Hand-over after visiting a kitchen-extract cleaning contractor.

They need a duct cleaning machine: a motor drive and a flexible rotating shaft with a brush on its end, the shaft stored in a cage reel, all on a trolley. They now carry separate pieces in from the van and lose time untangling shafts. We expect to sell 300 a year.

**Work**
- Ducts from 100 to 800 mm across, greasy and wet.
- 15 m shaft, 1.5 kW, any speed up to 1400 rpm, both directions.
- Their own brushes, 300 to 600 mm across and up to 0.5 kg. The hubs have a 10 mm square bore, are 16 to 20 mm long and are held by an M10 nut.
- Water at the brush while it turns: at least 2.5 litres a minute from a 7 bar supply. Pressure can reach 8 bar and water 50 °C.
- Their 100 W, 230 V booster pump plugs into the machine. It must never run against a closed water line.

**Supply and safety**
- 230 V, 50 Hz, single phase, from a BS 1363 plug with a 13 A fuse.
- The operator has both hands on the shaft and stands on a wet floor. The machine may run only while he commands it, with no mains voltage at his feet, and must stop within 2 seconds when he lets go.
- It must not restart by itself after a power cut.
- A jammed brush must not break the shaft.

**Moving it**
- Through a 700 mm door and into a lift 1350 mm deep, measured over everything. No higher than 1100 mm.
- No more than 120 kg.
- One person pushes with up to 200 N, pulls sideways with up to 150 N, and lifts the rear over door sills.
- The stored shaft must stay put on the way.

Their fitter wants the drive out for repair without stripping the trolley.

The designer's answer:

**What the shaft asks of the drive**

At 1400 rpm, 1.5 kW is 1500 / 146.6 = 10.2 N·m. A four-pole motor gives that speed directly, so I need no gearbox. A single-phase motor would have one speed. An inverter feeding a three-phase IEC 90L motor gives the speed range, both directions and a torque trip. I allow 15.3 N·m for short peaks.

The hard case is a jam. The inverter trips at 13 N·m, but the rotor runs on and winds up the core. I estimate 28 N·m, still to be tested, and size everything for it. The bought core bears 40 N·m and the size 24 jaw coupling 35 N·m.

**Fitting 15 m into a lift**

The motor with its output connector is 510 long. Laid lengthwise, it would need a box about 217 longer than the 293 I have. With the handle kept as far behind the box, the machine would grow from 1215 to about 1430, too long for the lift. So it lies across the trolley, with the output boss on the near side. The reel stands in front over two fixed wheels, and the controls sit above the motor between the side plates.

I could drive through the reel's hub, but that needs a rotary water joint and turns the core inside tight coils. Here the reel only stores the shaft, which is pulled off and coupled to the boss.

The cage lays the casing at a radius of 360, about 6 turns. The 12 mm core has 1.5 radial play in the 15 mm casing and lies on the outside of its bends. Straightening the shaft therefore pushes the core's end out by about 2π × 1.5 × 6.1 = 57, say 60. A cage of half that radius would need 12 turns and push it out by about 115, which would take more depth than the output spindle has. The large cage wins.

**A core that changes length**

The core is fixed lengthwise at the brush end only. At the drive end it carries a long 9.8 mm square that slides through a bronze socket by 125: 20 back and 105 forward from its stored place. With the shaft straight, 45 remains forward and 80 back. Torque, pressure with hand pull, and heat may each move it by 14, and cutting the core by 2, so I need 44. At least 20 of the flats stay in the socket.

The tip is 420 stainless. In a jam its square sees 28,000 / (0.208 × 9.8³) = 143 MPa in shear, about 250 MPa equivalent. Soft 420 yields at about 345 MPa; 304, at about 215, would not do.

The output spindle is hollow to receive the tip. It is 420 hardened to 52 HRC, ground for a PTFE seal, and runs in two 6005 bearings. A slinger and a drain lie between seal and bearings.

**One line from motor to boss**

A foot-mounted motor and a separate bearing block would need shims. Instead a turned bell housing sits on the motor's 95 mm spigot and on the connector's 58 mm spigot, and a single folded bracket carries the unit at the motor flange.

The shaft's ferrule enters the boss with a hexagon, 34 across in 34.4, which takes the casing's twist so that the union nut is not worked loose. The nut's thread starts behind a plain mouth. If the hexagon is out of line, the ferrule stands too far off for the nut to catch. At 8 bar the 32 mm seal pushes with 0.8 × 804 = 643 N, which the M60×2 thread holds.

**Water and the brush end**

Water runs between core and casing and leaves by two 1 mm jets behind the brush seal. At 7 bar they pass 1.57 mm² × 37 m/s × 0.85 = 3.0 litres a minute, before losses in the shaft. The way round the core inside the bronze casing stems is 24 mm², 15 times the jets.

The brush spindle runs in two stainless 6001 bearings. The customer's hub slides on a 10 mm square 15 long, shorter than the shortest hub, so the M10 nut clamps the hub itself.

**Trolley and reel**

At 300 a year, laser-cut and folded S235 sheet suits the frame, and turning and milling suit the drive pieces. Moulds or castings would need tooling that this volume does not call for. The 3 mm rails are 138 deep at the axle and 66 behind, where the castors swing beneath.

With the centre of mass about 400 behind the axle, lifting the rear takes 104 × 9.81 × 0.4 / 0.9 = 453 N; I use 455. Each leg of the 25 × 2 handle tube then carries 228 N at 302 from its rear bolt: 69 N·m, or about 90 MPa. Each wheel carries about 285 N at 28 from the axle's shoulder, which is 47 MPa in the 12 mm end.

The reel turns on two 6204 bearings on a fixed 20 mm spindle. With 29 kg taken at the cage's middle, the spindle sees 142 N × 376 = 53 N·m, or 68 MPa. A felt ring squeezed from 10 to 9 holds the reel. I estimate 7 N·m of drag against 3 N·m of unbalance.

**Wet feet and a 13 A plug**

A loose pneumatic pedal works an air switch inside the control box, so only air reaches the operator's feet. The switch is in series with the direction switch and the inverter's run input. A foot taken off or a tube pulled out ends the run. A self-holding contactor drops out in a power cut. The red stop button opens its coil circuit. It has a 40 mm mushroom head on a yellow ring and stays in until it is pulled out; one that sprang back would leave the machine ready to be started again at once. The inverter's run relay feeds the water valve and the pump socket together. A line choke holds the input to an estimated 12 A.

Screened motor lead and valve lead drop behind the machine and unplug at the control box. The wires of the cover's breaker and switches end in two keyed plugs. The cord hangs from the handle.

**Building and repairing it**

Deck, axle, rails and wheels go together first, then the motor plate, its box and the side plates. The drive is built on the bench and slides in through the box's far end. For repair, lid and far end come off, tube, leads, ring nut and four bracket bolts are released, and the unit slides out; the side plates stay.

The shaft is made up straight. Both ferrules are swaged empty, then the core goes in, is cut to its own casing and gets its brush spindle. Wound into the reel, it is screwed between the plates. Control box and handle come last.

**Check against the brief**

- Power, speed, both directions: met at the motor. Its fan sits on its own shaft, so long runs at low speed and full torque are to be tested. Torque at the brush is less by casing friction, to be tested.
- 15 m: met by the bought shaft. It is laid out at 14.6 m over its fittings, and the cage has room for the rest.
- Ducts: the brush fitting is 34 across, so it enters a 100 mm duct. In an 800 mm duct a 600 mm brush has to be worked round the walls; that, a 300 mm brush folded into a 100 mm duct, and reach through bends are to be tested.
- Brushes: the longest hub and the nut take 20 + 11.4 of the 35 in front of the grit cap, met. The square is drawn at a full 10, so its tolerance has yet to be set to slide into their bores. Running 0.5 kg at full speed is to be tested. Contact pressure on the square in a jam is about 135 MPa.
- Water: 3.0 litres a minute calculated, to be tested. Seals, valve and casing are rated for 10 bar. 50 °C is to be tested on the casing.
- Pump interlock: missed. The relay switches pump and valve together, but a dead valve coil or an unplugged valve lead would leave the pump against a shut valve. A flow switch behind the valve, in series with the pump socket, must let the pump run only while water flows. Its place between valve and tube and its wires to the control box have to be worked out; whether the supply alone trips it, with the pump standing, has to be tested.
- Hold-to-run, no mains at his feet, no restart: met by the pedal and the circuit while every part works. A stuck contact in the air switch would keep the brush turning; whether that circuit needs a second channel has to be worked out to ISO 13849-1. The 2 second stop is to be tested, as there is no brake.
- 13 A: to be measured.
- Jam: 28 of 40 N·m, an estimate to be tested. There is no shear piece behind it.
- Size: 1215 × 606 × 981 against 1350 × 700 × 1100, met; about 983 as the breaker lever passes upright.
- Mass: about 104 kg in my sum by groups, which meets 120 kg; to be weighed. The ramp and the flow switch still have to fit in the 16 kg left.
- Handle loads: met for strength. Lifting is the worst, at about 90 MPa of the 215 at which the tube's 304 yields. At 453 N it is a heavy lift for one person, against the 245 N (25 kg) usually taken as a guide for a man: missed. The trolley must carry a folding ramp, so that it rolls over a sill unlifted; the slope has to be worked out for the 200 N push and tested on a sill, and the ramp's crest must clear the rails, which hang 42 above the floor.
- Stored shaft stays put: to be tested.
- Drive out for repair: met.

The weak spots are mine. The forward float has 1 mm in hand on estimated movements; these have to be measured on a straight shaft, and the spindle's bore made deeper and the tip's square longer if they exceed 45. The spindle has only 1.5 mm of wall under its keyway, though a jam puts only about 28,000 / (2 × 283 × 1.5) = 33 MPa of shear in it. As the red stop button cuts the inverter's mains, the brush then coasts, and that run-on has to be timed.

Open points, not yet in the model that follows; both hold up its release:

- pump current only with water flowing
- sills crossed without lifting

design.py (build123d, millimetres) builds the pieces and their assembly, and ends with product, the parts list, where each made piece names the folder of its shop programs. Its other words: bodies: what moves as one, the first standing still; joins: how the copies of a body hold; joints: a tree, each at 0 in the pose drawn; stops: copies that meet at the end of a range; couples: gears, screws, belts and cables; rolls: how it runs on the floor; cables: drawn only; order: each copy with the way it comes from, and how far; show: about six seconds of the product at work; along: threaded on before the wire is fixed; in_place: wound, tied or threaded where it sits; yearly: how many are made in a year; spec: the ratings, loads, sizes and flows of such a product; drives: what moves each axis; tools: tool points with their payload. Part 1 of 4:

FILE: design.py
"""Duct cleaning machine: a 1.5 kW drive and a 15 m flexible shaft, stored in a cage reel, on a trolley."""
import math
from functools import cache

from build123d import *


X, Y, Z = Vector(1, 0, 0), Vector(0, 1, 0), Vector(0, 0, 1)
SIDES = (-1, 1)  # near, far
UP = (Align.CENTER, Align.CENTER, Align.MIN)
DOWN = (Align.CENTER, Align.CENTER, Align.MAX)

# ---------------------------------------------------------------- standard sizes
CLEAR = {4: 4.5, 5: 5.5, 6: 6.6, 8: 9}
PITCH = {4: 0.7, 5: 0.8, 6: 1, 8: 1.25, 10: 1.5, 12: 1.75}
KEY_AF = {4: 2.5, 5: 3, 6: 4}
HEXAGON = {5: (8, 3.5, 4.7), 6: (10, 4, 5.2), 8: (13, 5.3, 6.8), 10: (16, 6.4, 8.4), 12: (18, 7.5, 10.8)}  # across flats, bolt head, nut
LOCK_NUT_H = {5: 6.2, 8: 9.2, 10: 11.4, 12: 14.4}
BUTTON_HEAD = {4: (7.6, 2.2), 5: (9.5, 2.75), 6: (10.5, 3.3)}
CAP_HEAD = {5: (8.5, 4), 6: (10, 5), 8: (13, 6)}  # diameter, key
CLINCH = {4: (5.4, 7.9, 2), 5: (6.4, 8.7, 2), 6: (8.7, 11, 4)}  # shank, body, height
STANDOFF_D, STANDOFF_L = 7.1, 10
B6005, B6204, B6201, B6001 = (25, 32, 47, 12), (20, 28.6, 47, 14), (12, 18.4, 32, 10), (12, 17.1, 28, 8)  # bore, inner ring, outside, width; all sealed on both sides (2RS)
BEARING_BORE, BEARING_W = B6204[0], B6204[3]  # of the reel
DRIVE_BORE, DRIVE_BEARING_W = B6005[0], B6005[3]  # of the output spindle
END_PLAY = 0.2  # of a pair of bearings between shoulder and circlip
CLIP_47, CLIP_35, CLIP_42 = (49.5, 42, 1.75), (37, 31, 1.5), (39.5, 48, 1.75)  # DIN 472, 471: groove, free rim, thickness
CLIP_28, CLIP_PLAY = (29.4, 24, 1.2), 0.1
CLIP_24 = (25.2, 20.8, 1.2)  # a spiral ring in the groove of DIN 472: it has no lugs, so it clears the brush spindle's seal track
G14_D, G14_PITCH, G14_L = 13.16, 1.337, 8  # G1/4
DIN_W, DIN_TROUGH, DIN_H, DIN_T = 35, 27, 7.5, 1  # EN 60715 top-hat rail
GLAND = {12: (15, 7, 22), 16: (19, 10, 25)}  # across flats, bore, height
GLAND_THREAD = 8

# ---------------------------------------------------------------- trolley
FRAME_T = 3
PLATE_Y, TOP_Z = 240, 944  # outer faces and top edge of the side plates
INNER_Y = PLATE_Y - FRAME_T
REEL_X, REEL_Z = -78, 511
PLATE_REAR, PLATE_SHOULDER, PLATE_KNEE, PLATE_NOSE, NOSE_R = -666, -354, (-170, 654), (33, 558), 90
PLATE_WAIST, FOOT_REAR, FOOT_FRONT = 258, -306, -56
RAIL_Y, RAIL_TOP, RAIL_REAR, RAIL_FRONT = 245, 180, -762, 28
RAIL_LOW, RAIL_DEEP, RAIL_STEP = 114, 42, (-362, -338)
FLANGE_Y, FLANGE_NOSE = 209, 22  # inner edge of the rails' top flanges, and its cut front corner
BOLT_Y = 224
FOOT_BOLT_X = (-281, -191, -112, -72)  # two in front, where a weight on the handle lifts the foot
DECK_X, DECK_L, DECK_SCREW_PITCH, DECK_SCREW_Z = -600, 310, 128, 128
DECK_SCREW_X = [DECK_X + k * DECK_SCREW_PITCH for k in (-1, 0, 1)]
DECK_Y = RAIL_Y - FRAME_T
LABEL_X, LABEL_Z, LABEL_L, LABEL_H, LABEL_T = -525, 855, 110, 60, 0.5

AXLE_X, WHEEL_R, TYRE_W, RIM_R, TREAD_COUNT = -7, 80, 44, 50, 30
AXLE_D, AXLE_SEAT, AXLE_Y, AXLE_THREAD_L = 15, 11.98, 303, 20
WHEEL_SPACER_D, WHEEL_SPACER_BORE, WHEEL_SPACER_L, WHEEL_SLEEVE_L = 17, 12.2, 4, 13
WHEEL_HUB_L = 2 * B6201[3] + WHEEL_SLEEVE_L
WHEEL_Y = RAIL_Y + WHEEL_SPACER_L  # inner face of a wheel's hub
CASTOR_X, CASTOR_Y, CASTOR_H, CASTOR_R, CASTOR_W, CASTOR_TRAIL = -698, 190, 142, 50, 30, 32
CASTOR_SWIVEL = (-28, 0)
CASTOR_PLATE, CASTOR_HOLES = (100, 80, 3), (80, 60)
DECK_TOP = CASTOR_H + FRAME_T

HANDLE_D, HANDLE_WALL, HANDLE_BEND_R = 25, 2, 60
HANDLE_Y = INNER_Y - HANDLE_D / 2
HANDLE_END_X, HANDLE_END_Z = -508, 720
HANDLE_FOOT, HANDLE_FOOT_RISE, HANDLE_LEG, HANDLE_LEG_RISE = 264, 7, 242, 56
HANDLE_HOLES = (25, 96)  # from the tube's ends
INSERT_D, INSERT_L, INSERT_HEAD = 20.7, 108, 3

# ---------------------------------------------------------------- motor box and drive
BOX_T = 1.5
MOTOR_BOX_X, MOTOR_BOX_L, MOTOR_BOX_Y, MOTOR_BOX_H = -615, 293, 236, 285
BOX_FLANGE, LID_LIP = 22, 15
LID_SCREW_X, LID_SCREW_Y = [-8 + k * 95 for k in (-1, 0, 1)], 224
WALL_H, WALL_SKIRT = MOTOR_BOX_H - 5, 38
END_SCREW_X, END_SCREW_Z = MOTOR_BOX_L / 2 - 13, (60, 245)
END_NOTCH_X, END_NOTCH_Z = 130, 260  # the far end's upper front corner, cut away to pass the side plate
BED_T, BED_Y, BED_EDGE, BED_BOLT_X = 4, 233, 32, 115
SHEET_PLAY = 0.5  # between folded pieces that slide over one another
BED_W = MOTOR_BOX_L - 2 * (BOX_T + SHEET_PLAY)
WALL_SCREW_Y, WALL_SCREW_Z = 150, 21
VENT_L, VENT_W, VENT_PITCH, VENTS_AT = 60, 6, 14, (135, 150)
GRILLE_R, GRILLE_PITCH, GRILLE_ROWS, GRILLE_WEB = 72, 10, 14, 8
DUCT_D, DUCT_BORE, DUCT_T = 190, 150, 20  # the fan cowl squeezes it by a third
DRIVE_X, DRIVE_Z, BOSS_L = -609, 286, 52
BOSS_Y = -MOTOR_BOX_Y - BOSS_L
MOTOR_D, MOTOR_L, MOTOR_SHAFT_D, MOTOR_SHAFT_L = 176, 280, 24, 50  # IEC 90L
MOTOR_FLANGE_D, MOTOR_PCD, MOTOR_SPIGOT_D, MOTOR_SPIGOT_L, MOTOR_TAP_L = 140, 115, 95, 3, 18  # IEC 60072 flange FT115 (B14), four M8
BED_TOP = RAIL_TOP + BED_T
DRIVE_OFF = DRIVE_X - MOTOR_BOX_X
BRACKET_T, BRACKET_W, BRACKET_H, BRACKET_L = 4, 196, 175, 130
BRACKET_FOOT, BRACKET_FOOT_FROM, BRACKET_BOLT_X, BRACKET_BOLT_Y = 30, 26, 116, (42, 114)

# Along the drive axis, from the mouth of the boss inward.
BOSS_D, BOSS_PITCH, BOSS_BORE, MOUTH_D, MOUTH_L = 60, 2, 32, 42, 2
BOSS_RELIEF_D, BOSS_RELIEF_W = 57, 3.5
POCKET_AF, POCKET_CORNER_R, POCKET_PILOT, POCKET_END, BOSS_LEAD_IN = 34.4, 3.5, 34, 17, 2.5  # a hexagon that keeps the drive ferrule from turning
POCKET_RAMP = 1.5  # a chamfer along its six sides, down which the ferrule's corners slide into line
ORING_S, ORING_CORD, ORING_DEPTH, ORING_GROOVE_W = 24, 2.5, 2, 3.4  # in the boss's bore, squeezed by a fifth
RING_NUT_D, RING_NUT_T = 90, 12  # GB 812 M60x2
HOUSING_D, HOUSING_L, HOUSING_SHOULDER, HOUSING_SEAT = 78, 130, BOSS_L + BOX_T, 47.01  # 47 H7, in which the outer rings slide
SEAL_D, SEAL_W, SEAL_S = 35, 7, 76
DRAIN_ROOM_D, DRAIN_ROOM_S, DRAIN_S, DRAIN_D, DRIP_D = 42, 86.5, 89, 4, 8
SLINGER_D, SLINGER_BORE, SLINGER_T = 36, 19.4, 2
PORT_S, PORT_FLAT, PORT_BORE, PORT_DEPTH = 70, 37, 6, 11
FRONT_BEARING_S, SPINDLE_COLLAR_D, SPINDLE_COLLAR_L = 92, 30, 9
SPINDLE_COLLAR_S = FRONT_BEARING_S + DRIVE_BEARING_W
REAR_BEARING_S = SPINDLE_COLLAR_S + SPINDLE_COLLAR_L
SEATS_END = REAR_BEARING_S + DRIVE_BEARING_W
HOUSING_CLIP_S = SEATS_END + END_PLAY
SPINDLE_S, SPINDLE_TRACK, SPINDLE_SEAT, SPINDLE_STUB, SPINDLE_BORE = 3, 19.97, 25.01, 24.97, 14
JAW_D, JAW_HUB_L, JAW_GAP, JAW_S = 55, 30, 18, 132  # size 24
SPINDLE_END = JAW_S + JAW_HUB_L
MOTOR_S = SPINDLE_END + JAW_GAP + MOTOR_SHAFT_L
BELL_S, BELL_D, BELL_BORE, BELL_WEB, BELL_FLANGE_T = 124, 92, 80, 8, 10
BELL_PILOT, HOUSING_SPIGOT, BELL_RECESS, BELL_RECESS_L = 58, 57.96, 95.03, 3.5  # with both spigots the coupling is in line within 0.1, of the 0.2 that it allows
BELL_SCREW_R, BELL_TAP_L, FLANGE_SCREWS, FLANGE_PHASE = 34, 16, 4, 45
BRACKET_S = MOTOR_S - BELL_FLANGE_T - BRACKET_T
KEY_W, KEY_H, KEY_L, KEYWAY_DEPTH, KEY_S = 8, 7, 22, 4, JAW_S + JAW_HUB_L / 2  # DIN 6885
KEY_TOP, MOTOR_KEY_TOP = (d / 2 - KEYWAY_DEPTH + KEY_H for d in (DRIVE_BORE, MOTOR_SHAFT_D))
SQUARE, SQUARE_MALE, SQUARE_CORNER, SQUARE_PILOT = 10, 9.8, 13.4, 10.3  # 10 mm square drive
DRIVER_D, DRIVER_SEAT, DRIVER_L = 16.04, 16, 25  # the bronze socket in the spindle's nose
DRIVER_HEAD_D, DRIVER_HEAD_L, DRIVER_AF, NOSE_SLOT = 19.8, 5, 14.9, 15

INLET_Y, INLET_D, INLET_INSIDE, VALVE_L = -145, 16, 12, 44
TUBE_D, TUBE_BORE, TUBE_IN, TUBE_BEND_R, PUSH_IN_L, ELBOW_H, ELBOW_L = 8, 6, 12, 40, 20, 18, 22
LEAD_Y, LEAD_Z, VALVE_LEAD_Y, VALVE_LEAD_Z = -15, 398, 40, 435  # glands in the rear wall
BED_STUDS, WALL_STUD, LID_STUD, END_STUD = ((-540, -120), (-500, -160)), (120, 330), (-500, 20), (-510, 400)  # for earth wires

# ---------------------------------------------------------------- reel
BRIDGES, REEL_PHASE = 6, -4
RING_D, RING_BORE, RING_T, RING_Y, RING_BOLT_R = 680, 606, 4, 173, 322
BRIDGE_R, BRIDGE_W, BRIDGE_T, BRIDGE_FOOT_R = 375, 32, 4, 306
FAR_FOOT_R, BRIDGE_BOLT_R = 270, 282  # the far foot lies along its spoke, and takes a second screw
BRIDGE_Y = RING_Y - RING_T
SPOKE_W, SPOKE_H, SPOKE_CORNER, SPOKE_GROOVE, SPOKE_FROM, SPOKE_TO, HUB_BOLT_R = 30, 20, 1.5, (6, 3), 31, 337, 48
SPOKE_Y = BRIDGE_Y - BRIDGE_T  # far face of the spokes
SPOKE_TAP_L = 16
HUB_D, HUB_FLANGE_D, HUB_Y, HUB_END_Y, DISC_T = 60, 120, 129, 190, 3
HUB_SLOT_W, HUB_SLOT_DEPTH, HUB_CHANNEL = 30.4, 3, (61, 88)  # the spokes lie in slots of the flange's rim
HUB_SEAT = 46.98  # 47 N7, as the outer rings turn under the load
HUB_LIP, HUB_LIP_D, HUB_SPACER_D, HUB_SPACER_BORE, HUB_SPACER_L, HUB_TAP_L = 3, 41, 26, 20.2, 25, 16
HUB_BEARING_Y = (HUB_Y + HUB_LIP, HUB_Y + HUB_LIP + BEARING_W + HUB_SPACER_L)
HUB_CLIP_Y = HUB_BEARING_Y[1] + BEARING_W
FELT_D, FELT_BORE, FELT_T, FELT_GAP = 90, 60, 10, 9  # wool felt SAE F-1, squeezed by a tenth: 500 N, and 7 N m of drag against 3 of unbalance
DRAG_NOSE_D, DRAG_BOSS_D, DRAG_T, DRAG_BOSS_L, DRAG_BORE = 27, 36, 5, 12, 20
DRAG_Y = HUB_END_Y + FELT_GAP
REEL_SPINDLE_D, REEL_SPINDLE_L = 19.96, 2 * INNER_Y - 1
COLLAR_D, COLLAR_L = 32, 14  # DIN 705 A20
MOUNT_PITCH, MOUNT_EAR_R, MOUNT_T, MOUNT_BOSS_D, MOUNT_H = 60, 9, 9, 36, 20

# ---------------------------------------------------------------- flexible shaft
CASING_D, CASING_BORE, CORE_D = 22, 15, 12
COIL_R = BRIDGE_R - BRIDGE_T - CASING_D / 2
COIL_PITCH, COIL_TURNS, COIL_FROM, COIL_TO, COIL_Y = 34, 6, 185, 225, -57  # it leaves the near side at 185 degrees
FITTING_AT, FITTING_RISE, FITTING_SWING = (-60, 15, 289), 20, 16  # from the reel's centre; tucked under the coil, which its tip clears over the whole float
BRUSH_END_AT, BRUSH_END_DIP, BRUSH_END_R = 244, 9, COIL_R - 10
TAIL_D, SWAGE_L = 28, 32  # both ferrules are drawn open; the swage closes them by 1, which squeezes the casing's wall on the stem by 14 to 21%
BITE_D, BITE_W, BITE_AT = 23.5, 3, (7, 19)  # the casing's cover is squeezed into these grooves
SLEEVE_D, SLEEVE_L, SLEEVE_DEPTH, CORE_END_L = 17, 27, 24, 30  # both tips are crimped on the core

# Along a stem, from the casing's end outward
STEM_L, STEM_BORE, STEM_RIB_D, STEM_POINT_D = SWAGE_L + 1, 13.2, 15.5, 14.4  # 24 mm2 of water way round the core, 15 times that of the jets
STEM_GROOVES, STEM_GROOVE_W, STEM_PITCH = 4, 5.5, 7.5
STEM_HEAD_D, STEM_HEAD_L, STEM_SEAT, STEM_STOP_D, STEM_LEAD_IN = 19.9, 7, 20, 18, (21.2, 1.6)
STEM_ORING, STEM_ORING_Z, STEM_ORING_W = (17, 2), 3.7, 2.7  # bore and cord, squeezed by a quarter
CROWN_D, CROWN_H, CROWN_SLOT = 16, 2, 4
STEM_END = STEM_HEAD_L + CROWN_H

# The drive tip floats by 125, with a thrust face at each end. Laid straight, the shaft pushes it out by 60 from where it is stored.
# Torque, pressure with the pull of the hand, and heat move it by up to 14 each (0.1%), either way; the core is cut to its own casing within 2.
# So a straight shaft has 45 in hand forward and 80 back, for 44. In coils the core lies on the outside of its bends, with 120 of slack that spares the rear face.
FLOAT_BACK, FLOAT_FORWARD, ENGAGED = 20, 105, 20  # from where it lies when stored, and the least length of flats in the socket
TIP_TAPER_L, TIP_POINT, TIP_NECK_L, TIP_ROOT_R, TIP_ROOT_CLEAR = 5, 6, 1, 1.5, 3

# Along the drive fitting, from the face that seats on the boss; the casing lies behind it.
TIP_END = SPINDLE_S + ENGAGED + TIP_TAPER_L + FLOAT_BACK
TIP_SHOULDER = SPINDLE_S - FLOAT_FORWARD - TIP_ROOT_CLEAR - TIP_NECK_L
TIP_BACK = TIP_SHOULDER - SLEEVE_L
SPINDLE_FLOOR_S, THRUST_Z = TIP_END + FLOAT_FORWARD, TIP_BACK - FLOAT_BACK
CASING_END = THRUST_Z - STEM_END
TAIL_END = CASING_END - SWAGE_L
FERRULE_D, FERRULE_BACK, FERRULE_FLANGE_D, FERRULE_FLANGE_T = 42, -44, 54, 5
NOSE_D, NOSE_L, NOSE_STEP_D, NOSE_END, NOSE_BORE = 31.9, 35, 27, 46, 23
NOSE_LEAD_IN = (29.7, 3)  # 20 degrees, for the O-ring
COLLAR_AF, COLLAR_CORNER_D, COLLAR_END = 34, 38, 16  # the hexagon that enters the boss's pocket
TAIL_SEAT, TAIL_FRONT, TAIL_ORING_Z = 28.1, -7, -20
FERRULE_SCREW_Z, FERRULE_SCREW_TURN = -33, 40
SCREW_GROOVE_D, SCREW_GROOVE_W = 26, 6.2
BUSH_D, BUSH_BORE, BUSH_SEAT, BUSH_STOP_D = 22, 18, 22.3, 19
BUSH_END_PLAY = 1.5  # the acetal tip bush floats between the two ferrules' shoulders, as it grows in hot water
BUSH_BACK, BUSH_FRONT = THRUST_Z + BUSH_END_PLAY / 2, TAIL_FRONT - BUSH_END_PLAY / 2
UNION_D, UNION_L, UNION_LIP, UNION_BORE, UNION_PLAY = 68, 28, 5, 45.5, 0.2
SLIP_D, SLIP_BORE, SLIP_T = UNION_BORE - 0.2, FERRULE_D + 0.3, 1.5
UNION_BACK = -FERRULE_FLANGE_T - UNION_PLAY - SLIP_T - UNION_LIP
UNION_THREAD_FROM, UNION_RELIEF_D, UNION_RELIEF_W, UNION_CORE = -1.5, 60.6, 4.4, 57.84
UNION_REACH = 10  # where its thread begins. A hexagon that is out of line holds the ferrule 13 off its seat, so that the nut cannot catch
UNION_CLIP_Z = UNION_BACK - UNION_PLAY - CLIP_42[2]
GUARD_D, GUARD_BORE, GUARD_END = 32, 26.6, TAIL_END - 8  # stretched over the tail

# Along the brush fitting, from the casing's end forward
CHAMBER_D, BRUSH_BACK, HEAD_D, HEAD_FROM, HEAD_END = 20, STEM_END + 2, 34, 31, 87
SPRAY_D, SPRAY_Z, WEEP_D, WEEP_Z = 1, 23, 2, 52  # two jets: 3 litres a minute at 7 bar
BRUSH_SEAL_D, BRUSH_SEAL_Z, BRUSH_TRACK = 24, 41, 15.97
BRUSH_ABUTMENT, TRACK_LEAD_IN = 14, 15  # a cone of 15 degrees leads the lip from the bearing's shoulder up to its track (DIN 3760)
BRUSH_SEAT, BRUSH_JOURNAL = 28.01, 12.01  # 28 H7, 12 k6
BRUSH_SPACER_D, BRUSH_SPACER_BORE, BRUSH_SPACER_L, BRUSH_SHOULDER = 16, 12.2, 12, 55
TRACK_END = BRUSH_SHOULDER - (BRUSH_TRACK - BRUSH_ABUTMENT) / 2 / math.tan(math.radians(TRACK_LEAD_IN))
BRUSH_BEARING_Z = (BRUSH_SHOULDER, BRUSH_SHOULDER + B6001[3] + BRUSH_SPACER_L)
JOURNAL_END = BRUSH_BEARING_Z[1] + B6001[3]
CAP_GAP, CAP_END, CAP_BORE = 0.5, 90, 11.98
ARBOR_D, ARBOR_L, ARBOR_ROOT_R = 11.95, 15, 1  # plain, with the 10 mm square for a hub 16 to 20 long: 135 MPa at its edges in a jam of 28 N m
ARBOR_END = CAP_END + ARBOR_L
BRUSH_THREAD, BRUSH_END, BRUSH_RELIEF_D, BRUSH_RELIEF_W = 10, 125, 7.7, 3  # M10, for the lock nut alone, which is done up to 10 N m

# ---------------------------------------------------------------- control box
CONTROL_L, CONTROL_H = 258, 187
CONTROL_X, CONTROL_Z = PLATE_REAR + CONTROL_L / 2, TOP_Z - CONTROL_H
CONTROL_SCREW_X, CONTROL_SCREW_Z, COVER_SCREW_X, COVER_SCREW_Y = 98, 76, -16, 226
CASE_X, CASE_LIP = CONTROL_L / 2 - BOX_T - SHEET_PLAY, 22
CASE_REAR = CONTROL_X - CASE_X
# On the panel, from its middle.
AIR_PORT_XY, TOGGLE_XY, BREAKER_XY, KEYPAD_XY, START_XY, STOP_XY = (-60, -48), (-60, 15), (-39, 141), (29, -27), (69, 103), (69, 178)
LEGENDS, LEGEND_L, LEGEND_W = [(-90, -48, 90), (-55, 46, 0), (79, -50, 90), (28, 108, 90), (28, 182, 90), (-91, 150, 90)], 46, 17
AIR_PORT_D, TOGGLE_D, BUTTON_D, PANEL_PLAY = 16, 12, 22, 0.3
BREAKER_NOSE, BREAKER_W, BREAKER_H, BREAKER_L, BREAKER_RAIL_Z = 45, 72, 23, 82, -45  # DIN 43880, four modules
BREAKER_PIVOT = (-8, 18, BREAKER_H - 4)
KEYPAD, KEYPAD_BODY, KNOB_XY = (80, 108, 4), (72, 100, 22), (5, -15)
BUTTON_HEAD_D, BUTTON_BEZEL, BUTTON_CAP, BUTTON_TRAVEL, BUTTON_DEPTH = 31, 8, 10, 3, 45
STOP_HEAD_D, STOP_HEAD_H, STOP_RING_D = 40, 12, 60
TOGGLE_PIVOT, TOGGLE_DEPTH = 8, 24
PILLAR_Y, PILLAR_L, BREAKER_RAIL_L = 48, 50, 112
GASKET, GASKET_T, GASKET_GRIP = (61, 86), 2, 0.3  # closed-cell foam, squeezed by a quarter
COVER_STUD = (70, -160)
# In the rear wall: across, and up from the floor
CORD_GLAND, MOTOR_OUTLET, VALVE_OUTLET, PUMP_SOCKET, CASE_STUD = (-205, 98), (LEAD_Y, 62), (VALVE_LEAD_Y, 62), (17, 128), (10, 28)
AIR_IN, AIR_OUT, LOUVRE, LOUVRE_T, LOUVRE_CUT, FAN_DEPTH, EXIT_DEPTH = (-112, 88), (146, 88), 148, 16, 124, 58, 14
SOCKET_D, SOCKET_DEPTH = 40, 28
OUTLET_D, OUTLET_DEPTH, OUTLET_MOUTH, LEAD_PLUG_L = 20, 18, 14, 58
CASE_DRAIN_D, CASE_DRAIN_Y = 5, 150  # in the floor
# On the mounting plate, from its middle
CHASSIS_L, CHASSIS_W, CHASSIS_T, CHASSIS_POSTS = 224, 410, 2, (98, 192)
CHASSIS_TOP = CONTROL_Z + STANDOFF_L + CHASSIS_T
INVERTER_XY, FILTER_XY, CHOKE_XY, AIR_SWITCH_XY, DIN_XY, DIN_L = (50, -95), (55, 64), (48, 166), (-30, -150), (-53, 116), 160
INVERTER, INVERTER_EARS, FILTER, FILTER_EARS = (86, 150, 110), [(-30, -82), (30, 82)], (52, 100, 37), [(0, -57), (0, 57)]
CHOKE, CHOKE_STACK, CHOKE_EARS = (78, 56, 67), 28, [(-46, 0), (46, 0)]  # EI 78
AIR_SWITCH_D, AIR_SWITCH_H, AIR_SWITCH_EARS, DIN_HOLES = 44, 30, [(0, -29), (0, 29)], [(0, -50), (0, 50)]
POWER_XY, POWER_WAYS, SIGNAL_XY, SIGNAL_WAYS = (-18, -22), "L N L' N' stop 13 A1".split(), (-52, -65), "RUN FWD REV".split()  # the cover's two plugs
WAY_PITCH, HEADER_W, HEADER_H, HEADER_PLUG_H, HEADER_EAR = 9, 28, 16, 34, 9
LATCH_W, LATCH_Z, LATCH_BARB, LATCH_RAMP = 6, 14, 0.5, 3
HEADER_L = {len(ways): WAY_PITCH * len(ways) + 9 for ways in (POWER_WAYS, SIGNAL_WAYS)}
HEADER_EARS = {count: [(0, s * (length / 2 + HEADER_EAR - 2)) for s in SIDES] for count, length in HEADER_L.items()}
BLOCK_Y = (-68, -56, -44, -32)  # along the rail: earth, earth, neutral, the line that the run relay switches
FUSE_Y, CONTROL_FUSE_Y, CONTACTOR_Y, END_CLAMP_Y = -17, 1, 33, 61
CONTACTOR_PINS = {name: (x, y, 50) for x, row in ((30, "L N 13 A1"), (-30, "T1 T2 14 A2")) for name, y in zip(row.split(), (-15, -5, 5, 15))}
FUSE_PINS = {"in": (-31, 0, 42), "out": (31, 0, 42)}
BLOCK_PINS = {k: (x, 0, 36) for k, x in enumerate((-24, -10, 10, 24))}
FILTER_STRIP_Y, FILTER_STRIP_H = 40, 8
FILTER_PINS = {name + end: (x, y, FILTER[2] + FILTER_STRIP_H) for end, y in (("", FILTER_STRIP_Y), ("'", -FILTER_STRIP_Y)) for name, x in (("L", 15), ("N", 0), ("PE", -15))}
CHOKE_PINS = {name: (x, 0, CHOKE[2] + FILTER_STRIP_H) for name, x in (("in", -15), ("out", 15))}
INVERTER_PINS = {
    **{name: (36 - 12 * k, 66, 55) for k, name in enumerate("L N PE U V W E".split())},
    **{name: (36 - 12 * k, 48, 80) for k, name in enumerate("KEYPAD TA TC FWD REV COM".split())},
}
AIR_SWITCH_PINS = {"C": (12, -8, AIR_SWITCH_H), "NO": (12, 8, AIR_SWITCH_H)}
BREAKER_PINS = {name + end: (x * BREAKER_L / 2, y, -22) for end, x in (("", -1), ("'", 1)) for name, y in (("L", 9), ("N", 27))}
BUTTON_PINS = {k: (0, y, -BUTTON_DEPTH) for k, y in ((1, -5), (2, 5))}
TOGGLE_PINS = {name: (0, y, -TOGGLE_DEPTH) for name, y in (("FWD", -10), ("C", 0), ("REV", 10))}
SOCKET_PINS = {name: (x, y, -SOCKET_DEPTH) for name, x, y in (("L", -10, 4), ("N", 10, 4), ("PE", 0, -9))}
MOTOR_PINS = {name: (x, y, -OUTLET_DEPTH) for name, x, y in (("U", 4, 4), ("V", -4, 4), ("W", -4, -4), ("E", 4, -4))}
VALVE_PINS = {name: (x, y, -OUTLET_DEPTH) for name, x, y in (("L", 4, 3), ("N", -4, 3), ("PE", 0, -5))}
FAN_PINS = {name: (x, 54, -FAN_DEPTH) for name, x in (("L", -54), ("N", -45))}
PLUG_AT, PLUG_TURN, TIE_AT, TIE_R, CORD_D = (-765, -185, 818), 40, (-809, -218, 622), 26, 8


# ================================================================ sketches and places
def on(point, way, across=None):
    """A place at the point whose z axis runs the given way."""
    return Plane(origin=point, z_dir=way, x_dir=across).location


def spot(place, point):
    return (place * Pos(*point)).position


def heading(place, way=Z):
    return spot(place, way) - place.position


def slant(degrees):
    """A direction in the side view, measured up from +x."""
    return Vector(math.cos(math.radians(degrees)), 0, math.sin(math.radians(degrees)))


def outline(*corners):
    """A polygon; a corner (u, v, r) is rounded."""
    with BuildSketch() as sketch:
        Polygon(*[c[:2] for c in corners], align=None)
        for u, v, r in [c for c in corners if len(c) == 3]:
            fillet(sketch.vertices().sort_by_distance((u, v, 0))[0], r)
    face = sketch.sketch.face()
    return face if face.normal_at().Z > 0 else -face


def folded(t, *points):
    """The section of sheet t thick on the left of a line that turns left by right angles; the inside radius is t."""
    line = [Vector(p) for p in points]
    lefts = [Z.cross((b - a).normalized()) * t for a, b in zip(line, line[1:])]
    inner = [p + n for p, n in zip(line, [lefts[0], *(a + b for a, b in zip(lefts, lefts[1:])), lefts[-1]])]
    bend = lambda row, r: [(p.X, p.Y, r) if 0 < k < len(row) - 1 else (p.X, p.Y) for k, p in enumerate(row)]
    return outline(*bend(line, 2 * t), *bend(inner, t)[::-1])


def chamfered(profile):
    """The points (diameter, z) of a turned profile; a corner (diameter, z, c) is broken by c."""
    points = []
    for k, (d, z, *c) in enumerate(profile):
        here = Vector(d / 2, z)
        for other in (profile[k - 1], profile[(k + 1) % len(profile)]) if c else ():
            cut = here + (Vector(other[0] / 2, other[1]) - here).normalized() * c[0]
            points.append((2 * cut.X, cut.Y))
        if not c:
            points.append((d, z))
    return points


def half_section(outside, inside=None):
    """The sketch of a turned piece from its outer and inner profiles, both listed with z rising."""
    inside = inside or [(0, outside[0][1]), (0, outside[-1][1])]
    return Plane.XZ * outline(*[(d / 2, z) for d, z in chamfered([*outside, *inside[::-1]])])


def band(d_in, d_out, z, width):
    """The sketch of a plain ring or a groove."""
    return half_section([(d_out, z), (d_out, z + width)], [(d_in, z), (d_in, z + width)])


def hexagon(af, z=0):
    with BuildSketch(Plane.XY.offset(z)) as sketch:
        RegularPolygon(af / 2, 6, major_radius=False)
    return sketch.sketch


def vents(plane, columns, rows):
    with BuildSketch(plane) as sketch:
        with GridLocations(VENT_L + 12, VENT_PITCH, columns, rows):
            SlotOverall(VENT_L, VENT_W)
    return sketch.sketch


def bend_points(corners, radius):
    """For each corner of a line in space: where its arc starts, its middle and its end. A short leg takes a smaller arc."""
    corners, arcs = [Vector(c) for c in corners], []
    for k in range(1, len(corners) - 1):
        before, here, after = corners[k - 1:k + 2]
        a, b = (before - here).normalized(), (after - here).normalized()
        half = math.radians(a.get_angle(b)) / 2
        reach = min(radius / math.tan(half), (before - here).length / (1.05 if k == 1 else 2.05), (after - here).length / (1.05 if k == len(corners) - 2 else 2.05))
        arcs.append((here + a * reach, here + (a + b).normalized() * reach * math.tan(half) * (1 / math.sin(half) - 1), here + b * reach))
    return arcs


def tube_path(corners, radius):
    with BuildLine() as path:
        last = corners[0]
        for start, middle, end in bend_points(corners, radius):
            Line(last, start)
            ThreePointArc(start, middle, end)
            last = end
        Line(last, corners[-1])
    return path.wire()


def tube_section(point, way, d, bore):
    with BuildSketch(Plane(origin=point, z_dir=way)) as sketch:
        Circle(d / 2)
        Circle(bore / 2, mode=Mode.SUBTRACT)
    return sketch.sketch


DECK = Pos(DECK_X, 0, DECK_TOP)
MOTOR_BOX = Pos(MOTOR_BOX_X, 0, RAIL_TOP)
BRACKET = Pos(DRIVE_X, BOSS_Y + BRACKET_S, BED_TOP)
DRIVE = on((DRIVE_X, BOSS_Y, DRIVE_Z), Y, -X)  # x to the rear, y up
MOTOR = DRIVE * Pos(0, 0, MOTOR_S)
PORT = on((0, PORT_FLAT, PORT_S), Y, Z)
ELBOW = DRIVE * PORT
INLET = on((MOTOR_BOX_X - MOTOR_BOX_L / 2, INLET_Y, DRIVE_Z + PORT_FLAT + ELBOW_H), -X, -Y)
VALVE = Pos(spot(INLET, (0, 0, -INLET_INSIDE)))
PUSH_IN = VALVE * on((VALVE_L, 0, 0), X, Y)
REEL_CENTRE = Vector(REEL_X, 0, REEL_Z)
REEL = on(REEL_CENTRE, Y, slant(REEL_PHASE))
SPINDLE = on(REEL_CENTRE, Y, Z)
ARMS = [REEL * Rot(0, 0, 360 / BRIDGES * k) for k in range(BRIDGES)]
MOUNTS = [on((REEL_X, s * INNER_Y, REEL_Z), Y * -s, Z) for s in SIDES]
WHEELS = [on((AXLE_X, s * WHEEL_Y, WHEEL_R), Y * s, X) for s in SIDES]
CASTORS = [Pos(CASTOR_X, s * CASTOR_Y, 0) for s in SIDES]
FORKS = [at * Rot(0, 0, turn) for at, turn in zip(CASTORS, CASTOR_SWIVEL)]
CONTROL = Pos(CONTROL_X, 0, CONTROL_Z)
CONTROL_ENDS = [Pos(CONTROL_X, s * INNER_Y, CONTROL_Z + CONTROL_H / 2) * Rot(90 + 90 * s, 0, 0) for s in SIDES]
PANEL = Pos(CONTROL_X, 0, TOP_Z)
CHASSIS = Pos(CONTROL_X, 0, CHASSIS_TOP)
BREAKER, KEYPAD_AT, TOGGLE, AIR_PORT, START, STOP = (PANEL * Pos(*xy) for xy in (BREAKER_XY, KEYPAD_XY, TOGGLE_XY, AIR_PORT_XY, START_XY, STOP_XY))
INVERTER_AT, FILTER_AT, CHOKE_AT, AIR_SWITCH, DIN_RAIL = (CHASSIS * Pos(*xy) for xy in (INVERTER_XY, FILTER_XY, CHOKE_XY, AIR_SWITCH_XY, DIN_XY))
POWER_HEADER, SIGNAL_HEADER = (CHASSIS * Pos(*xy) for xy in (POWER_XY, SIGNAL_XY))
BLOCKS = [DIN_RAIL * Pos(0, y, DIN_H) for y in BLOCK_Y]
FUSE, CONTROL_FUSE, CONTACTOR, END_CLAMP = (DIN_RAIL * Pos(0, y, DIN_H) for y in (FUSE_Y, CONTROL_FUSE_Y, CONTACTOR_Y, END_CLAMP_Y))
CORD_IN, MOTOR_OUT, VALVE_OUT, SOCKET, CASE_EARTH, FILTER_FAN, EXIT_FILTER = (
    on((CASE_REAR, y, CONTROL_Z + z), -X, -Y) for y, z in (CORD_GLAND, MOTOR_OUTLET, VALVE_OUTLET, PUMP_SOCKET, CASE_STUD, AIR_IN, AIR_OUT))
MOTOR_IN, VALVE_IN = (on((MOTOR_BOX_X - MOTOR_BOX_L / 2, y, z), -X, -Y) for y, z in ((LEAD_Y, LEAD_Z), (VALVE_LEAD_Y, VALVE_LEAD_Z)))
FLIP = Rot(180, 0, 0)
EARTH_STUDS = [(CASE_EARTH * FLIP * Rot(0, 0, 180), BOX_T), (PANEL * Pos(*COVER_STUD) * FLIP * Rot(0, 0, 180), BOX_T),
               *((on((*xy, RAIL_TOP), Z, way), BED_T) for xy, way in zip(BED_STUDS, (-Y, Y))),
               (on((MOTOR_BOX_X + MOTOR_BOX_L / 2, *WALL_STUD), -X, -Y), BOX_T), (on((*LID_STUD, RAIL_TOP + MOTOR_BOX_H), -Z, Y), BOX_T), (on((END_STUD[0], MOTOR_BOX_Y, END_STUD[1]), -Y, -Z), BOX_T)]
LUGS = [at * Pos(0, 0, t) for at, t in EARTH_STUDS]
PLUG = on(PLUG_AT, Y, -X) * Rot(0, PLUG_TURN, 0)

FITTING_WAY = slant(FITTING_RISE).rotate(Axis.Z, FITTING_SWING)
FITTING = on(REEL_CENTRE + Vector(FITTING_AT), FITTING_WAY, Y.cross(FITTING_WAY))
COIL_END_Y = COIL_Y + COIL_PITCH * (COIL_TURNS + (COIL_TO - COIL_FROM) / 360)
BRUSH_WAY = slant(BRUSH_END_AT + 90 + BRUSH_END_DIP)
BRUSH_FITTING = on(REEL_CENTRE + slant(BRUSH_END_AT) * BRUSH_END_R + Y * COIL_END_Y + BRUSH_WAY * SWAGE_L, BRUSH_WAY, -Y)
STEMS = (FITTING * Pos(0, 0, CASING_END), BRUSH_FITTING)
SLEEVES = (FITTING * Pos(0, 0, TIP_BACK), BRUSH_FITTING * Pos(0, 0, BRUSH_BACK))


def handle_corners():
    """The handle's centre line, from the middle between its two ends."""
    knee = slant(180 - HANDLE_FOOT_RISE) * HANDLE_FOOT
    side = [Vector(), knee, knee + slant(180 - HANDLE_LEG_RISE) * HANDLE_LEG]
    return [p - Y * HANDLE_Y for p in side] + [p + Y * HANDLE_Y for p in side[::-1]]


def two_arcs(start, leaving, end, arriving):
    """Two arcs that blend from one point and direction into another."""
    chord, both = end - start, leaving + arriving
    bent = 4 - both.dot(both)
    reach = (math.sqrt(chord.dot(both) ** 2 + bent * chord.dot(chord)) - chord.dot(both)) / bent
    a, b = start + leaving * reach, end - arriving * reach
    return [Edge.make_tangent_arc(start, leaving, (a + b) / 2), Edge.make_tangent_arc((a + b) / 2, (b - a).normalized(), end)]


@cache
def coil_path():
    """The shaft's centre line from the reel's centre: out of the drive fitting, round the cage, into the brush fitting."""
    turning, spans = 360 * COIL_TURNS + COIL_TO - COIL_FROM, 3 * COIL_TURNS
    stations = [(spot(FITTING, (0, 0, GUARD_END - 2)) - REEL_CENTRE, -FITTING_WAY)]
    for turned in (turning * k / spans for k in range(spans + 1)):
        way = slant(COIL_FROM + turned + 90) * 2 * math.pi * COIL_R + Y * COIL_PITCH
        stations.append((slant(COIL_FROM + turned) * COIL_R + Y * (COIL_Y + COIL_PITCH * turned / 360), way.normalized()))
    stations.append((spot(BRUSH_FITTING, (0, 0, -SWAGE_L - 2)) - REEL_CENTRE, BRUSH_WAY))
    first, last = spot(FITTING, (0, 0, CASING_END)) - REEL_CENTRE, BRUSH_FITTING.position - REEL_CENTRE
    return [Edge.make_line(first, stations[0][0]), *(arc for a, b in zip(stations, stations[1:]) for arc in two_arcs(*a, *b)), Edge.make_line(stations[-1][0], last)]


# Where the fasteners sit: each place lies on the face that the head bears on, z pointing out.
HANDLE_AT = Pos(HANDLE_END_X, 0, HANDLE_END_Z)
HANDLE_BOLT_XZ = [Vector(HANDLE_END_X, 0, HANDLE_END_Z) + slant(180 - HANDLE_FOOT_RISE) * d for d in HANDLE_HOLES]
HANDLE_BOLTS = [on(p + Y * s * (INNER_Y - HANDLE_D), Y * -s) for s in SIDES for p in HANDLE_BOLT_XZ]
DECK_SCREWS = [on((x, s * RAIL_Y, DECK_SCREW_Z), Y * s) for s in SIDES for x in DECK_SCREW_X]
CASTOR_BOLTS = [at * Pos(a * CASTOR_HOLES[0] / 2, b * CASTOR_HOLES[1] / 2, DECK_TOP) for at in CASTORS for a in SIDES for b in SIDES]
FOOT_BOLTS = [Pos(x, s * BOLT_Y, RAIL_TOP + FRAME_T) for s in SIDES for x in FOOT_BOLT_X]
BED_BOLTS = [Pos(MOTOR_BOX_X + a * BED_BOLT_X, s * BOLT_Y, BED_TOP) for s in SIDES for a in SIDES]
FLANGE_TURNS = [Rot(0, 0, FLANGE_PHASE + 360 / FLANGE_SCREWS * k) for k in range(FLANGE_SCREWS)]
MOTOR_BOLTS = [DRIVE * turn * on((MOTOR_PCD / 2, 0, BRACKET_S), -Z) for turn in FLANGE_TURNS]
BELL_SCREWS = [DRIVE * turn * Pos(BELL_SCREW_R, 0, BELL_S + BELL_WEB) for turn in FLANGE_TURNS]
BRACKET_BOLTS = [BRACKET * Pos(a * BRACKET_BOLT_X, y, BRACKET_T) for a in SIDES for y in BRACKET_BOLT_Y]
DRIP = on((DRIVE_X, BOSS_Y + DRAIN_S, BED_TOP), Z)  # under the connector's drain
WALL_SCREWS = [MOTOR_BOX * on((a * MOTOR_BOX_L / 2, s * WALL_SCREW_Y, WALL_SCREW_Z), X * a) for a in SIDES for s in SIDES]
END_SCREWS = [MOTOR_BOX * on((a * END_SCREW_X, MOTOR_BOX_Y, z), Y) for a in SIDES for z in END_SCREW_Z]
LID_SCREWS = [MOTOR_BOX * Pos(x, s * LID_SCREW_Y, MOTOR_BOX_H) for s in SIDES for x in LID_SCREW_X]
CONTROL_SCREWS = [on((CONTROL_X + a * CONTROL_SCREW_X, s * PLATE_Y, CONTROL_Z + CONTROL_H / 2 + b * CONTROL_SCREW_Z), Y * s) for s in SIDES for a in SIDES for b in SIDES]
COVER_SCREWS = [PANEL * Pos(COVER_SCREW_X, s * COVER_SCREW_Y) for s in SIDES]
POST_XY = [(a * CHASSIS_POSTS[0], s * CHASSIS_POSTS[1]) for a in SIDES for s in SIDES]
DEVICE_EARS = ((INVERTER_XY, INVERTER_EARS), (FILTER_XY, FILTER_EARS), (CHOKE_XY, CHOKE_EARS), (AIR_SWITCH_XY, AIR_SWITCH_EARS),
               (POWER_XY, HEADER_EARS[len(POWER_WAYS)]), (SIGNAL_XY, HEADER_EARS[len(SIGNAL_WAYS)]), (DIN_XY, DIN_HOLES))
DEVICE_XY = [(x + u, y + v) for (x, y), ears in DEVICE_EARS for u, v in ears]
PILLARS = [BREAKER * Pos(0, s * PILLAR_Y) * FLIP for s in SIDES]
MOUNT_SCREWS = [on((REEL_X, s * PLATE_Y, REEL_Z + b * MOUNT_PITCH / 2), Y * s) for s in SIDES for b in SIDES]
RING_SCREWS = [[arm * on((RING_BOLT_R, 0, s * RING_Y), Z * s) for arm in ARMS] for s in SIDES]
BRIDGE_SCREWS = [arm * Pos(BRIDGE_BOLT_R, 0, BRIDGE_Y) for arm in ARMS]
HUB_SCREWS = [arm * on((HUB_BOLT_R, 0, SPOKE_Y - SPOKE_H - DISC_T), -Z) for arm in ARMS]
FERRULE_SCREW_WAYS = [X.rotate(Axis.Z, turn + FERRULE_SCREW_TURN) for turn in (180, 0)]
MOUNT_SET_Z, DRAG_SET_Y = (MOUNT_T + MOUNT_H) / 2, DRAG_Y + DRAG_T + DRAG_BOSS_L / 2


def behind(places, grip):
    """The places of the nuts on the far side of that much work."""
    return [at * Pos(0, 0, -grip) * FLIP for at in places]


def within(frame, places):
    """Places of the product, seen from a piece's own origin."""
    return [frame.inverse() * at for at in places]


# ================================================================ trolley
@cache
def make_near_side_plate():
    with BuildPart() as plate:
        extrude(Plane.YZ * folded(FRAME_T, (0, TOP_Z), (0, RAIL_TOP), (PLATE_Y - FLANGE_Y, RAIL_TOP)), amount=-2 * PLATE_REAR, both=True)
        shape = outline((PLATE_REAR, TOP_Z, 2), (PLATE_REAR, CONTROL_Z, 20), (FOOT_REAR, RAIL_TOP + 3 * FRAME_T), (FOOT_REAR, RAIL_TOP), (FOOT_FRONT, RAIL_TOP),
                        (FOOT_FRONT, PLATE_WAIST, 30), (*PLATE_NOSE, NOSE_R), (*PLATE_KNEE, 30), (PLATE_SHOULDER, TOP_Z, 30))
        extrude(Plane.XZ * shape, amount=PLATE_Y, both=True, mode=Mode.INTERSECT)
        for d, places in ((5, CONTROL_SCREWS[:4]), (6, MOUNT_SCREWS[:2]), (6, FOOT_BOLTS[:len(FOOT_BOLT_X)]), (8, behind(HANDLE_BOLTS[:2], HANDLE_D))):
            with Locations(*within(Pos(0, -PLATE_Y, 0), places)):
                Hole(CLEAR[d] / 2, FRAME_T)
    return plate.part


@cache
def make_far_side_plate():
    with BuildPart() as plate:
        add(make_near_side_plate())
        mirror(about=Plane.XZ, mode=Mode.REPLACE)
    return plate.part


@cache
def make_near_rail():
    flange = RAIL_Y - FLANGE_Y
    with BuildPart() as rail:
        extrude(Plane.YZ * folded(FRAME_T, (flange, RAIL_TOP), (0, RAIL_TOP), (0, RAIL_DEEP)), amount=-RAIL_REAR, both=True)
        shape = outline((RAIL_REAR, RAIL_TOP), (RAIL_REAR, RAIL_LOW, 5), (RAIL_STEP[0], RAIL_LOW, 25), (RAIL_STEP[1], RAIL_DEEP, 25), (RAIL_FRONT, RAIL_DEEP, 30), (RAIL_FRONT, RAIL_TOP))
        extrude(Plane.XZ * shape, amount=flange, both=True, mode=Mode.INTERSECT)
        corner = outline((RAIL_FRONT, flange), (RAIL_FRONT - FLANGE_NOSE, flange), (RAIL_FRONT, flange - FLANGE_NOSE))
        extrude(Plane.XY.offset(RAIL_TOP) * corner, amount=-FRAME_T, mode=Mode.SUBTRACT)
        with Locations(*within(Pos(0, -RAIL_Y, 0), DECK_SCREWS[:3])):
            Hole(CLEAR[6] / 2, FRAME_T)
        with Locations(*[(at.position.X, RAIL_Y - BOLT_Y, RAIL_TOP) for at in FOOT_BOLTS[:len(FOOT_BOLT_X)] + BED_BOLTS[:2]]):
            Hole(CLINCH[6][0] / 2, FRAME_T)
        with Locations(on((AXLE_X, 0, WHEEL_R), Y)):
            Hole(WHEEL_SPACER_BORE / 2, FRAME_T)
    return rail.part


@cache
def make_far_rail():
    with BuildPart() as rail:
        add(make_near_rail())
        mirror(about=Plane.XZ, mode=Mode.REPLACE)
    return rail.part


@cache
def make_deck():
    """An upturned pan between the rails, which carries the castors."""
    drop, corner = RAIL_LOW - DECK_TOP, 3 * FRAME_T
    with BuildPart() as deck:
        for plane, half, other in ((Plane.YZ, DECK_Y, DECK_L / 2), (Plane.XZ, DECK_L / 2, DECK_Y)):
            extrude(plane * folded(FRAME_T, (half, drop), (half, 0), (-half, 0), (-half, drop)), amount=other - corner, both=True)
        with Locations(*within(DECK, behind(DECK_SCREWS, FRAME_T))):
            Hole(CLINCH[6][0] / 2, FRAME_T)
        with Locations(*within(DECK, CASTOR_BOLTS)):
            Hole(CLEAR[8] / 2, FRAME_T)
    return deck.part


AXLE_END = [(AXLE_D, DECK_Y, 0.3), (AXLE_SEAT, DECK_Y), (AXLE_SEAT, AXLE_Y, 1.2)]
AXLE_OUTSIDE = [(d, -z, *c) for d, z, *c in AXLE_END[::-1]] + AXLE_END


@cache
def make_axle():
    with BuildPart() as axle:
        revolve(half_section(AXLE_OUTSIDE), Axis.Z)
    return axle.part


def spacer_profiles(d, bore, length):
    return [(d, 0, 0.3), (d, length, 0.3)], [(bore, 0), (bore, length)]


def spacer(d, bore, length):
    with BuildPart() as ring:
        revolve(half_section(*spacer_profiles(d, bore, length)), Axis.Z)
    return ring.part

@cache
def make_wheel_spacer():
    return spacer(WHEEL_SPACER_D, WHEEL_SPACER_BORE, WHEEL_SPACER_L)


@cache
def make_wheel_sleeve():
    return spacer(WHEEL_SPACER_D, WHEEL_SPACER_BORE, WHEEL_SLEEVE_L)


@cache
def make_handle():
    corners = handle_corners()
    with BuildPart() as handle:
        sweep(tube_section(corners[0], corners[1] - corners[0], HANDLE_D, HANDLE_D - 2 * HANDLE_WALL), tube_path(corners, HANDLE_BEND_R))
        with Locations(*within(HANDLE_AT, HANDLE_BOLTS)):
            Hole(CLEAR[8] / 2, HANDLE_D + 1)
    return handle.part


INSERT_OUTSIDE = [(INSERT_D, -INSERT_L, 1), (INSERT_D, 0), (HANDLE_D, 0), (HANDLE_D, INSERT_HEAD, 1)]


@cache
def make_handle_insert():
    """Closes the tube's end, and keeps both bolts from crushing it."""
    with BuildPart() as insert:
        revolve(half_section(INSERT_OUTSIDE), Axis.Z)
        with Locations(*[on((0, 0, -d), X) for d in HANDLE_HOLES]):
            Hole(CLEAR[8] / 2, HANDLE_D)
    return insert.part


@cache
def make_rating_plate():
    with BuildPart() as label:
        with BuildSketch():
            RectangleRounded(LABEL_L, LABEL_H, 3)
        extrude(amount=LABEL_T)
    return label.part


# ================================================================ motor box
@cache
def make_motor_plate():
    """Floor of the motor box and bed of the drive."""
    half = BED_W / 2
    with BuildPart() as bed:
        extrude(Plane.XZ * folded(BED_T, (-half, BED_EDGE), (-half, 0), (half, 0), (half, BED_EDGE)), amount=BED_Y, both=True)
        for d, places in ((CLEAR[6], BED_BOLTS), (CLINCH[6][0], behind(BRACKET_BOLTS, BRACKET_T)), (DRIP_D, [DRIP]),
                          (4, behind(WALL_SCREWS, BOX_T + SHEET_PLAY)), (5, [EARTH_STUDS[k][0] for k in (2, 3)])):
            with Locations(*within(MOTOR_BOX, places)):
                Hole(d / 2, BED_T)
    return bed.part


@cache
def make_connector_bracket():
    """Carries motor and connector as one unit by the motor's flange; its two cheeks are gussets, and stand on feet."""
    half, t = BRACKET_W / 2, BRACKET_T
    with BuildPart() as bracket:
        extrude(Plane.XY.offset(3 * t) * folded(t, (-half, BRACKET_L), (-half, 0), (half, 0), (half, BRACKET_L)), amount=BRACKET_H - 3 * t)
        extrude(Plane.YZ * outline((0, 0), (BRACKET_L, 0), (BRACKET_L, BRACKET_FOOT, 10), (BRACKET_FOOT_FROM, BRACKET_H, 10), (0, BRACKET_H)), amount=half, both=True, mode=Mode.INTERSECT)
        foot = extrude(Plane.XZ.offset(-BRACKET_L) * folded(t, (half - t, 3 * t), (half - t, 0), (half + BRACKET_FOOT, 0)), amount=BRACKET_L - BRACKET_FOOT_FROM)
        mirror(foot, about=Plane.YZ)
        for d, places in ((BELL_D + 1, [DRIVE * Pos(0, 0, BRACKET_S)]), (CLEAR[8], MOTOR_BOLTS), (CLEAR[6], BRACKET_BOLTS)):
            with Locations(*within(BRACKET, places)):
                Hole(d / 2, t)
    return bracket.part


def motor_box_end():
    """An end of the motor box, its outer face at y = 0 and its flange toward +y."""
    top = MOTOR_BOX_H - BOX_T
    with BuildPart() as end:
        extrude(Plane.YZ * folded(BOX_T, (BOX_FLANGE, top), (0, top), (0, 0)), amount=MOTOR_BOX_L / 2, both=True)
        with Locations(*[(x, MOTOR_BOX_Y - LID_SCREW_Y, top) for x in LID_SCREW_X]):
            Hole(CLINCH[4][0] / 2, BOX_T)
    return end.part


@cache
def make_motor_box_near_end():
    with BuildPart() as end:
        add(motor_box_end())
        with Locations(on((DRIVE_OFF, 0, DRIVE_Z - RAIL_TOP), Y)):
            Hole(BOSS_D / 2 + 1.5, BOX_T)
    return end.part


@cache
def make_motor_box_far_end():
    """Comes straight off for service, past the side plate; the motor's fan draws through its grille."""
    frame = MOTOR_BOX * Pos(0, MOTOR_BOX_Y, 0)
    with BuildPart() as end:
        add(motor_box_end())
        mirror(about=Plane.XZ, mode=Mode.REPLACE)
        with Locations((END_NOTCH_X, 0, END_NOTCH_Z)):
            Box(MOTOR_BOX_L, 2 * BOX_FLANGE, MOTOR_BOX_H, align=(Align.MIN, Align.CENTER, Align.MIN), mode=Mode.SUBTRACT)
        with BuildSketch(Plane.XZ.shift_origin((DRIVE_OFF, 0, DRIVE_Z - RAIL_TOP))):
            for v in (GRILLE_PITCH * (k - (GRILLE_ROWS - 1) / 2) for k in range(GRILLE_ROWS)):
                length = round(math.sqrt(GRILLE_R ** 2 - (abs(v) + VENT_W / 2) ** 2) - GRILLE_WEB / 2)
                with Locations(*[(s * (length + GRILLE_WEB) / 2, v) for s in SIDES]):
                    SlotOverall(length, VENT_W)
        extrude(amount=BOX_T, mode=Mode.SUBTRACT)
        for d, places in ((CLEAR[4], END_SCREWS), (5, [EARTH_STUDS[6][0]])):
            with Locations(*within(frame, places)):
                Hole(d / 2, BOX_T)
    return end.part


def motor_box_wall():
    """A long wall of the motor box, its outer face at x = 0 and its flanges toward +x; they end above the motor plate, so that the skirt springs in to its screws."""
    half, relief = MOTOR_BOX_Y - BOX_T, 2
    with BuildPart() as wall:
        extrude(Plane.XY.offset(WALL_SKIRT) * folded(BOX_T, (BOX_FLANGE, half), (0, half), (0, -half), (BOX_FLANGE, -half)), amount=WALL_H - WALL_SKIRT)
        Box(BOX_T, 2 * half, WALL_SKIRT, align=(Align.MIN, Align.CENTER, Align.MIN))
        with BuildSketch(Plane.YZ):
            with Locations(*[(s * half, WALL_SKIRT - relief / 2) for s in SIDES]):
                SlotOverall(8 * BOX_T, relief)
        extrude(amount=BOX_T, mode=Mode.SUBTRACT)
        with Locations(*[on((0, s * WALL_SCREW_Y, WALL_SCREW_Z), X) for s in SIDES]):
            Hole(2.5, BOX_T)
        with Locations(*[on((MOTOR_BOX_L / 2 - END_SCREW_X, half, z), Y) for z in END_SCREW_Z]):
            Hole(CLINCH[4][0] / 2, BOX_T)
    return wall.part


@cache
def make_motor_box_front_wall():
    with BuildPart() as wall:
        add(motor_box_wall())
        mirror(about=Plane.YZ, mode=Mode.REPLACE)
        with Locations(*within(MOTOR_BOX * Pos(MOTOR_BOX_L / 2, 0, 0), [EARTH_STUDS[4][0]])):
            Hole(2.5, BOX_T)
    return wall.part


@cache
def make_motor_box_rear_wall():
    """With the holes of the glands and the water inlet, and the air outlet."""
    with BuildPart() as wall:
        add(motor_box_wall())
        extrude(vents(Plane.YZ.shift_origin((0, *VENTS_AT)), 2, 12), amount=BOX_T, mode=Mode.SUBTRACT)
        for d, y, z in ((16, LEAD_Y, LEAD_Z), (12, VALVE_LEAD_Y, VALVE_LEAD_Z), (INLET_D, INLET_Y, INLET.position.Z)):
            with Locations(on((0, y, z - RAIL_TOP), X)):
                Hole((d + PANEL_PLAY) / 2, BOX_T)
    return wall.part


@cache
def make_motor_box_lid():
    half = MOTOR_BOX_L / 2 + 2 * BOX_T
    with BuildPart() as lid:
        extrude(Plane.XZ * folded(BOX_T, (half, -LID_LIP), (half, 0), (-half, 0), (-half, -LID_LIP)), amount=MOTOR_BOX_Y - SHEET_PLAY, both=True)
        with Locations(*[(x, s * LID_SCREW_Y) for s in SIDES for x in LID_SCREW_X]):
            Hole(CLEAR[4] / 2, BOX_T)
        with Locations(*within(MOTOR_BOX * Pos(0, 0, MOTOR_BOX_H), [EARTH_STUDS[5][0]])):
            Hole(2.5, BOX_T)
    return lid.part


# ================================================================ output connector
HOUSING_OUTSIDE = [(BOSS_D, 0, 1.5), (BOSS_D, HOUSING_SHOULDER), (HOUSING_D, HOUSING_SHOULDER, 0.5), (HOUSING_D, BELL_S, 0.5), (HOUSING_SPIGOT, BELL_S), (HOUSING_SPIGOT, HOUSING_L, 1)]
HOUSING_INSIDE = [(MOUTH_D, 0, 0.5), (MOUTH_D, MOUTH_L), (POCKET_PILOT, MOUTH_L), (POCKET_PILOT, POCKET_END), (BOSS_BORE, POCKET_END + BOSS_LEAD_IN), (BOSS_BORE, SEAL_S), (SEAL_D, SEAL_S),
                  (SEAL_D, DRAIN_ROOM_S, 0.8), (DRAIN_ROOM_D, DRAIN_ROOM_S), (DRAIN_ROOM_D, FRONT_BEARING_S), (HOUSING_SEAT, FRONT_BEARING_S), (HOUSING_SEAT, HOUSING_L, 0.8)]
HOUSING_GROOVES = [(SEAL_D, CLIP_35[0], SEAL_S + SEAL_W, CLIP_35[2] + CLIP_PLAY), (HOUSING_SEAT, CLIP_47[0], HOUSING_CLIP_S, CLIP_47[2] + CLIP_PLAY)]
ORING_GROOVE = (BOSS_BORE, BOSS_BORE + 2 * ORING_DEPTH, ORING_S - ORING_GROOVE_W / 2, ORING_GROOVE_W)
BOSS_RELIEF = (BOSS_RELIEF_D, BOSS_D, HOUSING_SHOULDER - BOSS_RELIEF_W, BOSS_RELIEF_W)
PORT_FLAT_L = 24


def boss_pocket():
    with BuildSketch() as sketch:
        RegularPolygon(POCKET_AF / 2, 6, major_radius=False)
        fillet(sketch.vertices(), POCKET_CORNER_R)
    return sketch.sketch
